**Background**
Modems, small computers and test gear often have no rack ears, yet installers want them in 19-inch racks. Many of those racks are shallow, or have no usable rear posts. We need a 1U cantilever rack shelf: a fixed shelf held by the two front posts alone.

**Goals**
- Carry 20 kg at rest, spread evenly over the shelf.
- Under that load, hang no more than 1 mm into the unit below. Once unloaded, keep no more than 0.2 mm of lasting sag.
- Take equipment 440 mm wide and 350 mm deep.
- Serve two kinds of user with one stock item: those who slide equipment on and off, and those who want it kept from creeping off.
- Come out into the front aisle with one common hand tool, without disturbing the units above and below.

**Constraints**
- EIA-310, 19-inch, 1U: front at most 482.6 mm wide and 43.65 mm high, in a unit of 44.45 mm.
- Opening between posts: 450 mm. Hole columns are 465.1 mm apart, and the unit's outer holes are 31.75 mm apart. Holes are 9.5 mm square, in posts about 2 mm thick.
- Overall depth at most 450 mm; mass at most 4 kg, so that one person can hold it in place while fixing it.
- Everything needed to mount it is supplied with it.
- Dry indoor use; black, to match common racks.
- 20,000 a year. This is a cheap product, and cost weighs heavily.
- We are a general metalwork firm with laser and turret cutting, presses, folding, welding, machining and painting. Regular suppliers provide castings, extrusions, mouldings, springs and fasteners.

The designer's answer:

**What hangs on the front posts**

The load is small, but the lever is long. Equipment 350 mm deep, with some room behind it for plugs and cables, suggests a shelf of about 400 mm, and I settle on 401 mm. An even 20 kg then acts about 200 mm behind the posts: 196 N × 0.2 m = 39 N m. The shelf's own 3.3 kg adds about 6.5 N m, so the posts see 46 N m, or 23 N m a side.

The ears lie on the front of the posts and the tray runs back between them. When the rear wants to drop, the ears' upper ends press against the posts and their lower ends try to come away. The lower screws therefore do the pulling. From the lower screw to the ear's top edge is 37.4 mm, so each lower screw carries 23 N m / 0.0374 m, about 610 N. That is little for an M6 screw. The ear is the harder problem.

**Finding stiffness inside one unit**

The simplest shelf is a flat deck with its front edge folded into a mounting flange. As a cantilever 450 mm wide, 400 mm deep and 2 mm thick, it has I = 450 × 2³ / 12 = 300 mm⁴. It would droop 229 N × 400³ / (8 × 210,000 × 300), about 29 mm, so it needs side walls.

I put the deck low, with its top 8 mm above the ears' feet, and fold a wall up along each side to the full ear height of 43 mm. That gives 35 mm of wall above the deck in front. The weakest section is just behind the ear's bend, where the wall is 32.4 mm tall above the corner relief: 23,000 N mm / (2 × 32.4² / 6) = 66 MPa. The moment fades to nothing at the rear, so the wall tapers to 23 mm there.

The deck spans 443 mm between the walls and would sag at its free edges. A lip folded down at each end makes a shallow cross-beam. The front lip is 8 mm deep and ends level with the ears' feet; the rear one is 9 mm.

Welded ears or gussets would allow thicker metal at the corner, but they add pieces, a jig and a welding step to a cheap product. One sheet with six bends does the whole job: two ears, two lips and two walls.

**The ear's bend decides the sheet**

The screw pulls on the ear about 10 mm from the middle of the wall's thickness. If the bend shared that evenly over its 32.4 mm, the stress would be 610 × 10 / (32.4 × 2² / 6), about 280 MPa. It isn't shared evenly: the push arrives at the bend's lower end, so the stress there is higher.

This settles several things.

- **Steel.** Ordinary cold-rolled sheet yields near 200 MPa and would take a set; I estimate 0.5 mm at the rear. I choose S355 in its cold-forming grade, S355MC, which also accepts an inside bend radius of 1.6 mm, 0.8 of the thickness.
- **Thickness.** At 1.5 mm the same sum gives about 500 MPa, well past yield. At 2.5 mm the shelf weighs about 4.1 kg and misses the mass limit. I take 2 mm.
- **Aluminium.** At the same thickness it would sag about three times as far, and sag is already tight.
- **Body width.** I push the walls out to 447 mm over their outside, which leaves 1.5 mm a side in the 450 mm opening. A body 440 mm wide outside would lengthen the lever to 13.5 mm and raise the mean stress to about 380 MPa. It would also refuse 440 mm equipment. Mine has 443 mm inside.

The reliefs where bends meet have a radius of only 1 mm, because a larger one shortens the very bend that carries the moment.

**Letting it sag to level**

The walls alone would bend less than 1 mm. The rest of the sag comes from the ears giving and the deck bowing across. I estimate 3.5 mm at the middle of the rear lip under 20 kg, still to be tested. So I build the tray climbing 0.5 degree to the rear, about 3.5 mm, and the load brings it roughly level. The ears are simply slanted by that angle in the flat blank, which costs no extra operation.

**One shelf for two users**

With the lips down, equipment slides on over the front edge. For those who want it kept from creeping off, the kit holds a nylon strap, 20 mm wide and 1.2 m long. It runs from front to rear beneath the deck, comes up through a slot at each end and closes over the equipment, while the walls hold the sides.

Turning the shelf over would save the strap: the ears' slots sit symmetrically, and the lips would stand 6 mm and 7 mm above the deck. But the walls would then point down, so equipment could creep off at the sides and fall. The built-in climb would also become a fall to the rear, and the load would add to it. So the shelf is used one way up only, and its carton shows which.

A strap from side to side would have only 1.5 mm beside 440 mm equipment, hence front to rear. The two slots, 24 × 4 mm, lie 12 mm from the shelf's front and rear, with 369 mm between them for equipment 350 mm deep. Beneath the deck the strap stays above the lips' ends, and its buckle sits in front, within reach from the aisle. The price is that it crosses the middle of the equipment's front and rear, where it may cover a socket or a display, and takes 1.5 mm of height on top.

Beside a slot, only 12 mm of deck still works fully with the lip. Reckoned over 70 mm of the width, that takes almost a quarter of the lip's stiffness there and adds about 0.1 mm to the sag. My estimates include it.

**Holding it to the posts**

Each ear has two slots, 10 × 7 mm, at 465.1 × 31.75 mm. Their length takes up errors in post spacing; their height passes an M6 screw after coating. The ears span 482 mm, which leaves room under 482.6 mm for the coat and the scatter of the bends.

The kit is all bought: four M6 cage nuts for the 9.5 mm square holes, four M6 × 12 cross-recessed screws, four nylon cup washers and the strap with its buckle. The washers cover the slots and spare the paint. At 12.5 mm across they clear those of the next unit, whose nearest holes are 12.7 mm away. After a 1 mm washer floor, the 2 mm ear, a 2 mm post and the cage's 0.5 mm strip on both faces of the post, 6 mm of screw is left for a nut 4.5 mm high.

**Making 20,000 a year**

At this volume a die pays, so the blank, about 514 × 423 mm, is pierced and blanked from coil. The webs above and below the ears' slots are only 2.1 mm, too thin for a compound die, so piercing and blanking get separate stations. In the flat, the ears' feet lie in front of the deck, about 214 mm from the centreline. The front lip therefore stops at 198.5 mm.

After brushing, the press brake folds the ears, then the lips, and the walls last. Both lips are at least four thicknesses long, enough for the die to hold. The ears' slots start only 2.45 mm from the ears' bends, so those need a narrow die, and first parts must be checked for pulled slots. A fixture checks slot spacing, the plane of the ears and the rise. Then the shelf is washed, powder coated satin black and packed with its kit, in the carton that shows which way up it goes.

In the rack, the cage nuts are clipped in, the shelf is slid between the posts, and the lower screws go in first. Whoever wants the strap threads it through the deck beforehand. The equipment then slides in under its free end, which is pulled tight through the buckle.

**Check against the brief**

- **20 kg on the front posts:** to be tested. The wall is easy at 66 MPa, but I expect a small spot at the lower end of each ear's bend to yield on first loading. Its spread must be worked out before release; if it goes through the sheet, the corner needs a gusset.
- **At most 1 mm into the unit below:** to be tested. As folded, the rear lip is 3.2 mm above the border. I estimate that both lips, with their coat, pass it by 0.4 mm under load, or 0.8 mm if the ears' slots settle onto the screws. This margin is thin: a rise 0.1 degree short costs another 0.7 mm at the rear. The rise therefore needs a tolerance, and extra angle to cover it.
- **Lasting sag up to 0.2 mm:** to be tested; I estimate 0.1 mm. Creep of the nylon washers must be reckoned in: 0.01 mm at the lower screws is 0.1 mm at the rear, and may call for steel ones.
- **Equipment 440 × 350 mm:** met, with 443 mm between the walls before coating and 394 mm of flat deck from front to rear. The flat is 439.8 mm wide, so a sharp-edged 440 mm case just touches the bends' radii.
- **Both kinds of user:** met. Equipment slides on over the front edge; where it must stay put, the strap holds it at the front and rear and the walls at the sides.
- **Removal to the front:** met; four screws and one cross-head driver. Unloaded, the shelf stays within its unit's 44.45 mm of height, so it slides out clear of its neighbours.
- **Rack fit:** met at 43 mm of 43.65 mm in height and 447 mm of 450 mm between the posts, with slots on the standard's centres. The width, 482 mm of 482.6 mm, stays open until the coat and the scatter of four bends are added up; past 0.6 mm, the ears must be shortened.
- **Depth and mass:** met, at 401 mm of 450 mm and 3.3 kg of 4 kg.
- **Fixings supplied, black, indoor use:** met, with four nuts, screws and washers, and a black powder coat.
- **Cost:** not costed. One sheet and a bought kit help, but they, the die and 120,000 folds a year have yet to be priced.

Two more limits stay open. The deck has no vents, and the coat and nylon washers insulate the shelf, so it can't be relied on as an earth bond. The buyer must be asked about both; if needed, vents or an earth stud must be added.

design.py (build123d, millimetres) builds the pieces and their assembly, and ends with product, the parts list, where each made piece names the folder of its shop programs. Its other words: bodies: what moves as one, the first standing still; order: each copy with the way it comes from, and how far; stands: false if it is held, hung or bolted down; mounted: what a wall, door or bench holds; beside: lies by the product; carries: the load of its use; yearly: how many are made in a year; spec: the ratings, loads, sizes and flows of such a product; tools: tool points with their payload.

FILE: design.py
"""1U cantilever rack shelf: one folded steel sheet, with its mounting kit lying beside it."""
from math import atan, cos, degrees, radians

from build123d import *


# Rack face: EIA-310, 19 inch, 1U
PANEL_WIDTH = 482  # the standard's 482.6, less room for the coat and the scatter of four bends
SLOT_SPAN = 465.1
SLOT_PITCH = 31.75
SLOT_LENGTH = 10
SLOT_HEIGHT = 7  # passes an M6 screw after coating
EAR_HEIGHT = 43
EAR_CORNER = 4

# Tray
STEEL = "structural steel S355"
GRADE = "S355MC to EN 10149-2, pickled"
SHEET = 2
BEND_IN = 1.6  # 0.8 x the sheet
INSIDE_WIDTH = 443
BODY_WIDTH = INSIDE_WIDTH + 2 * SHEET  # goes between posts 450 apart
DEPTH = 401
RISE = 0.5  # degrees that the tray climbs to the rear, so that the rated load brings it level
DECK_TOP = 8  # the front lip reaches down to the ears' feet
REAR_LIP = 9
WALL_REAR_TOP = 31
WALL_CORNER = 3
FRONT_LIP_WIDTH = 397  # leaves the blank room for the ears' feet
LIP_CORNER = 2
RELIEF = 1  # how far a corner relief reaches past its bends, and its radius
RATED_KG = 20

# Where the bends start and end
BEND_OUT = BEND_IN + SHEET
WALL_X = BODY_WIDTH / 2
DECK_FLAT_X = WALL_X - BEND_OUT
EAR_FLAT_X = WALL_X + BEND_IN
WALL_FLAT_Z = DECK_TOP + BEND_IN
DECK_FRONT = BEND_OUT + RELIEF
DECK_REAR = DEPTH - BEND_OUT - RELIEF
REAR_LIP_WIDTH = 2 * (DECK_FLAT_X - RELIEF)
RELIEF_TOP = WALL_FLAT_Z + RELIEF
SLOT_Z = [(EAR_HEIGHT - SLOT_PITCH) / 2, (EAR_HEIGHT + SLOT_PITCH) / 2]

# The tray is tilted against the upright ears, about the corner where the wall's two bends meet
CORNER = Pos(0, BEND_OUT, WALL_FLAT_Z)
TILT = CORNER * Rot(RISE, 0, 0) * CORNER.inverse()

# Rack screw M6 x 12, with a cross-recessed pan head
THREAD = 6
SCREW_LENGTH = 12
SCREW_CHAMFER = 0.6
HEAD_D = 11
HEAD_HEIGHT = 4
HEAD_RIM = 2
RECESS_SPAN = 6.8
RECESS_WIDTH = 1.2
RECESS_DEPTH = 3
RECESS_SLOPE = 55

# Cup washer for the rack screw
WASHER_D = 12.5  # stays inside its unit: EIA-310 holes of neighbouring units are 12.7 apart
WASHER_HEIGHT = 3
WASHER_BORE = 6.4
WASHER_CUP_D = HEAD_D + 0.2
WASHER_FLOOR = 1

# Cage nut M6 for the EIA-310 square hole of 9.5
NUT_SIDE = 10.5
NUT_HEIGHT = 4.5
CAGE_STRIP = 0.5
CAGE_WIDTH = 13
CAGE_HEIGHT = 6
CAGE_HOLE = 7.5
CAGE_TAB_WIDTH = 5
HOOK_WIDTH = 7
HOOK_NECK = 9.4
HOOK_GRIP = 2  # thickness of the post
HOOK_LIP = 1.5

# Strap that keeps equipment from creeping off, and its slots in the deck
STRAP_WIDTH = 20
STRAP_THICK = 1.5
STRAP_SLOT_LENGTH = 24
STRAP_SLOT_WIDTH = 4
STRAP_SLOT_Y = [14, DEPTH - 14]  # in front of and behind equipment 350 deep
ROLL_D = 50  # 1.2 m of webbing
ROLL_BORE = 14
STRAP_TAIL = 40
BUCKLE_WIDTH = 27
BUCKLE_LENGTH = 24
BUCKLE_HEIGHT = 5
BUCKLE_Y = STRAP_TAIL + 8  # the tail ends in the buckle's first bar
BUCKLE_WINDOW = 5.5
BUCKLE_PITCH = 9

# The kit lies in three rows of four by the left wall, with the strap behind them
KIT_FIRST, KIT_PITCH = -274, 24
KIT_X = [KIT_FIRST - KIT_PITCH * i for i in range(4)]
NUT_ROW, WASHER_ROW, SCREW_ROW, STRAP_ROW = 158, 182, 222, 270
SCREW_LEAN = degrees(atan((HEAD_D - THREAD) / 2 / (SCREW_LENGTH - SCREW_CHAMFER)))  # it rests on head and tip

LOW = (Align.CENTER, Align.CENTER, Align.MIN)


def corner_at(sketch, x, y):
    """The sketch's corner nearest to a point."""
    return sketch.vertices().sort_by_distance((x, y, 0))[0]


def bend_section(centre, quadrant):
    """The quarter ring of a 90 degree bend."""
    with BuildSketch(mode=Mode.PRIVATE) as ring:
        Circle(BEND_OUT)
        Circle(BEND_IN, mode=Mode.SUBTRACT)
        Rectangle(BEND_OUT, BEND_OUT, align=Align.MIN, rotation=90 * (quadrant - 1), mode=Mode.INTERSECT)
    return ring.sketch.moved(Location(centre))


def on_tray(y, z):
    """Where a point of the upright ear lies against the level tray."""
    point = (TILT.inverse() * Pos(0, y, z)).position
    return point.Y, point.Z


def make_shelf():
    """The right half, mirrored. The ears' front faces lie at y = 0, their feet at z = 0."""
    with BuildPart() as tray:
        # Deck, with a neck for each lip
        with BuildSketch(Plane.XY.offset(DECK_TOP)) as deck:
            with Locations((0, DECK_FRONT)):
                Rectangle(WALL_X, DECK_REAR - DECK_FRONT, align=Align.MIN)
            Rectangle(FRONT_LIP_WIDTH / 2, DECK_FRONT, align=Align.MIN)
            with Locations((0, DECK_REAR)):
                Rectangle(REAR_LIP_WIDTH / 2, DEPTH - DECK_REAR, align=Align.MIN)
            fillet([corner_at(deck, FRONT_LIP_WIDTH / 2, DECK_FRONT), corner_at(deck, REAR_LIP_WIDTH / 2, DECK_REAR)], RELIEF)
            with Locations((0, BEND_OUT)):
                Rectangle(DECK_FLAT_X, DEPTH - 2 * BEND_OUT, align=Align.MIN, mode=Mode.INTERSECT)
            with Locations(*[(0, y) for y in STRAP_SLOT_Y]):
                SlotOverall(STRAP_SLOT_LENGTH, STRAP_SLOT_WIDTH, mode=Mode.SUBTRACT)
        extrude(amount=-SHEET)

        # Front and rear lips, folded down
        for width, height, bend_y, quadrant, back_y in ((FRONT_LIP_WIDTH, DECK_TOP, BEND_OUT, 2, SHEET),
                                                        (REAR_LIP_WIDTH, REAR_LIP, DEPTH - BEND_OUT, 1, DEPTH)):
            with BuildSketch(Plane.YZ):
                add(bend_section((bend_y, DECK_TOP - BEND_OUT), quadrant))
            extrude(amount=width / 2)
            with BuildSketch(Plane.XZ.offset(-back_y)) as lip:
                with Locations((0, DECK_TOP - height)):
                    Rectangle(width / 2, height - BEND_OUT, align=Align.MIN)
                fillet(corner_at(lip, width / 2, DECK_TOP - height), LIP_CORNER)
            extrude(amount=SHEET)

        # Side wall, folded up and tapering to the rear
        with BuildSketch(Plane.XZ.offset(-DECK_REAR)):
            add(bend_section((DECK_FLAT_X, WALL_FLAT_Z), 4))
        extrude(amount=DECK_REAR - DECK_FRONT)
        with BuildSketch(Plane.YZ.offset(WALL_X)) as wall:
            Polygon((DECK_FRONT, WALL_FLAT_Z), (DECK_REAR, WALL_FLAT_Z), (DECK_REAR, WALL_REAR_TOP),
                    on_tray(BEND_OUT, EAR_HEIGHT), on_tray(BEND_OUT, RELIEF_TOP), align=None)
            fillet(corner_at(wall, DECK_REAR, WALL_REAR_TOP), WALL_CORNER)
            with Locations((BEND_OUT, WALL_FLAT_Z)):
                Circle(RELIEF, mode=Mode.SUBTRACT)
        extrude(amount=-SHEET)

    with BuildPart() as shelf:
        # Ear's bend, which ends in a round relief
        with BuildSketch(Plane.XY.offset(WALL_FLAT_Z)):
            add(bend_section((EAR_FLAT_X, BEND_OUT), 3))
        extrude(amount=EAR_HEIGHT - WALL_FLAT_Z)
        with BuildSketch(Plane.XZ):
            with Locations((EAR_FLAT_X, WALL_FLAT_Z)):
                SlotOverall(2 * BEND_OUT, 2 * RELIEF, align=(Align.MAX, Align.CENTER))
        extrude(amount=-BEND_OUT, mode=Mode.SUBTRACT)

        with BuildSketch(Plane.XZ) as ear:
            with Locations((EAR_FLAT_X, 0)):
                Rectangle(PANEL_WIDTH / 2 - EAR_FLAT_X, EAR_HEIGHT, align=Align.MIN)
            fillet(ear.vertices().group_by(Axis.X)[-1], EAR_CORNER)
            fillet(corner_at(ear, EAR_FLAT_X, 0), RELIEF)
            with Locations(*[(SLOT_SPAN / 2, z) for z in SLOT_Z]):
                SlotOverall(SLOT_LENGTH, SLOT_HEIGHT, mode=Mode.SUBTRACT)
        extrude(amount=-SHEET)

        add(tray.part.moved(TILT))
        mirror(about=Plane.YZ)
    return shelf.part


def make_screw():
    with BuildPart() as screw:
        with BuildSketch(Plane.XZ):
            with BuildLine():
                Polyline((0, HEAD_HEIGHT), (0, -SCREW_LENGTH), (THREAD / 2 - SCREW_CHAMFER, -SCREW_LENGTH),
                         (THREAD / 2, SCREW_CHAMFER - SCREW_LENGTH), (THREAD / 2, 0), (HEAD_D / 2, 0), (HEAD_D / 2, HEAD_RIM))
                TangentArc((0, HEAD_HEIGHT), (HEAD_D / 2, HEAD_RIM), tangent=(1, 0))
            make_face()
        revolve(axis=Axis.Z)
        # Cross recess
        for plane in (Plane.XZ, Plane.YZ):
            with BuildSketch(plane):
                with Locations((0, HEAD_HEIGHT)):
                    Trapezoid(RECESS_SPAN, RECESS_DEPTH, RECESS_SLOPE, rotation=180, align=(Align.CENTER, Align.MIN))
            extrude(amount=RECESS_WIDTH / 2, both=True, mode=Mode.SUBTRACT)
    return screw.part


def make_cup_washer():
    with BuildPart() as washer:
        Cylinder(WASHER_D / 2, WASHER_HEIGHT, align=LOW)
        with Locations((0, 0, WASHER_HEIGHT)):
            CounterBoreHole(WASHER_BORE / 2, WASHER_CUP_D / 2, WASHER_HEIGHT - WASHER_FLOOR)
    return washer.part


def make_cage_nut():
    """A square nut in its spring cage, hooks up."""
    neck, post_face = HOOK_NECK / 2, CAGE_HEIGHT + HOOK_GRIP
    hook_top = post_face + CAGE_STRIP
    with BuildPart() as cage_nut:
        # Cage, open between the hooks
        with BuildSketch(Plane.XZ):
            with Locations((0, CAGE_HEIGHT / 2)):
                RectangleRounded(CAGE_WIDTH, CAGE_HEIGHT, 2 * CAGE_STRIP)
            offset(amount=-CAGE_STRIP, mode=Mode.SUBTRACT)
            with Locations((0, CAGE_HEIGHT)):
                Rectangle(HOOK_NECK - 2 * CAGE_STRIP, CAGE_HEIGHT, mode=Mode.SUBTRACT)
        extrude(amount=NUT_SIDE / 2 + CAGE_STRIP, both=True)
        Cylinder(CAGE_HOLE / 2, CAGE_STRIP, align=LOW, mode=Mode.SUBTRACT)
        # Two hooks, whose lips lie flat on the post's face
        with BuildSketch(Plane.XZ) as hook:
            Polygon((neck, CAGE_HEIGHT), (neck, post_face), (neck + HOOK_LIP, post_face), (neck + HOOK_LIP, hook_top),
                    (neck - CAGE_STRIP, hook_top), (neck - CAGE_STRIP, CAGE_HEIGHT), align=None)
            fillet(corner_at(hook, neck - CAGE_STRIP, hook_top), 1.5 * CAGE_STRIP)
            mirror(about=Plane.YZ)
        extrude(amount=HOOK_WIDTH / 2, both=True)
        # The nut, between two tabs
        with Locations((0, 0, CAGE_STRIP)):
            Box(NUT_SIDE, NUT_SIDE, NUT_HEIGHT, align=LOW)
            Box(CAGE_TAB_WIDTH, NUT_SIDE + 2 * CAGE_STRIP, NUT_HEIGHT / 2, align=LOW)
        Hole(THREAD / 2)
    return cage_nut.part


def make_strap():
    """The strap rolled up, its turns drawn as one, with the buckle at its outer end."""
    with BuildPart() as strap:
        with BuildSketch(Plane.YZ):
            with Locations((0, (ROLL_D + STRAP_THICK) / 2)):
                Circle(ROLL_D / 2)
                Circle(ROLL_BORE / 2, mode=Mode.SUBTRACT)
            Rectangle(STRAP_TAIL, STRAP_THICK, align=Align.MIN)
        extrude(amount=STRAP_WIDTH / 2, both=True)
        with BuildSketch(Plane.XY):
            with Locations((0, BUCKLE_Y)):
                RectangleRounded(BUCKLE_WIDTH, BUCKLE_LENGTH, 2)
            with Locations(*[(0, BUCKLE_Y + side * BUCKLE_PITCH / 2) for side in (-1, 1)]):
                Rectangle(STRAP_WIDTH + 1, BUCKLE_WINDOW, mode=Mode.SUBTRACT)
        extrude(amount=BUCKLE_HEIGHT)
    return strap.part


if __name__ == "__main__":
    shelf, screw, cup_washer, cage_nut, strap = make_shelf(), make_screw(), make_cup_washer(), make_cage_nut(), make_strap()
    screw_z = HEAD_D / 2 * cos(radians(SCREW_LEAN))
    assembly = Compound(children=[
        Location((0, 0, 0)) * shelf,  # Shelf-1
        *[Location((x, NUT_ROW, 0)) * cage_nut for x in KIT_X],  # Cage nut
        *[Location((x, WASHER_ROW, 0)) * cup_washer for x in KIT_X],  # Cup washer
        *[Location((x, SCREW_ROW, screw_z), (SCREW_LEAN - 90, 0, 0)) * screw for x in KIT_X],  # Screw
        Location((KIT_X[1], STRAP_ROW, 0)) * strap,  # Strap-1
    ])

KIT = [f"{name}-{i + 1}" for name in ("Cage nut", "Cup washer", "Screw") for i in range(len(KIT_X))] + ["Strap-1"]

product = {
    "name": "1U cantilever rack shelf",
    "yearly": 20000,
    "pieces": {
        "Shelf": {"folder": "shelf", "material": STEEL, "finish": "#2b2c2b paint"},  # satin powder coat
        # The nut floats in its cage; the two are drawn as one
        "Cage nut": {"bought": "cage nut M6 for 9.5 mm square holes", "material": "steel", "finish": "blackened steel", "grams": 4,
                     "threads": [{"male": False, "d": THREAD, "pitch": 1, "from": [0, 0, CAGE_STRIP], "to": [0, 0, CAGE_STRIP + NUT_HEIGHT]}]},
        "Cup washer": {"bought": "nylon cup washer M6", "material": "PA6", "finish": "black plastic", "grams": 0.2},
        "Screw": {"bought": "rack screw M6 x 12, cross-recessed pan head 11", "material": "steel", "finish": "blackened steel", "grams": 4.5,
                  "threads": [{"male": True, "d": THREAD, "pitch": 1, "from": [0, 0, 0], "to": [0, 0, -SCREW_LENGTH]}]},
        "Strap": {"bought": "nylon webbing strap 20 x 1200 with ladder-lock buckle", "material": "PA6", "finish": "black plastic", "grams": 30},
    },
    "bodies": {"shelf": ["Shelf-1"]},
    "order": [{"put": ["Shelf-1"]}, {"put": KIT, "from": [0, 0, 1], "travel": EAR_HEIGHT}],
    "beside": KIT,
    "mounted": ["Shelf-1"],  # by its ears alone, with the kit, on the front posts of a rack
    "stands": False,
    "carries": [{"on": ["Shelf-1"], "newtons": round(RATED_KG * 9.81)}],
    "spec": {
        "size": [PANEL_WIDTH, DEPTH, EAR_HEIGHT],  # the shelf, without its loose kit
        "grams": 3300,
        "rated_kg": RATED_KG,
        "mates": [["Shelf-1", "rack 19 1U"]],
        "swap": {"pull": [0, -1, 0], "grip": "Shelf-1", "tools": True, "undo": [name for name in KIT if name.startswith("Screw")]},
    },
}
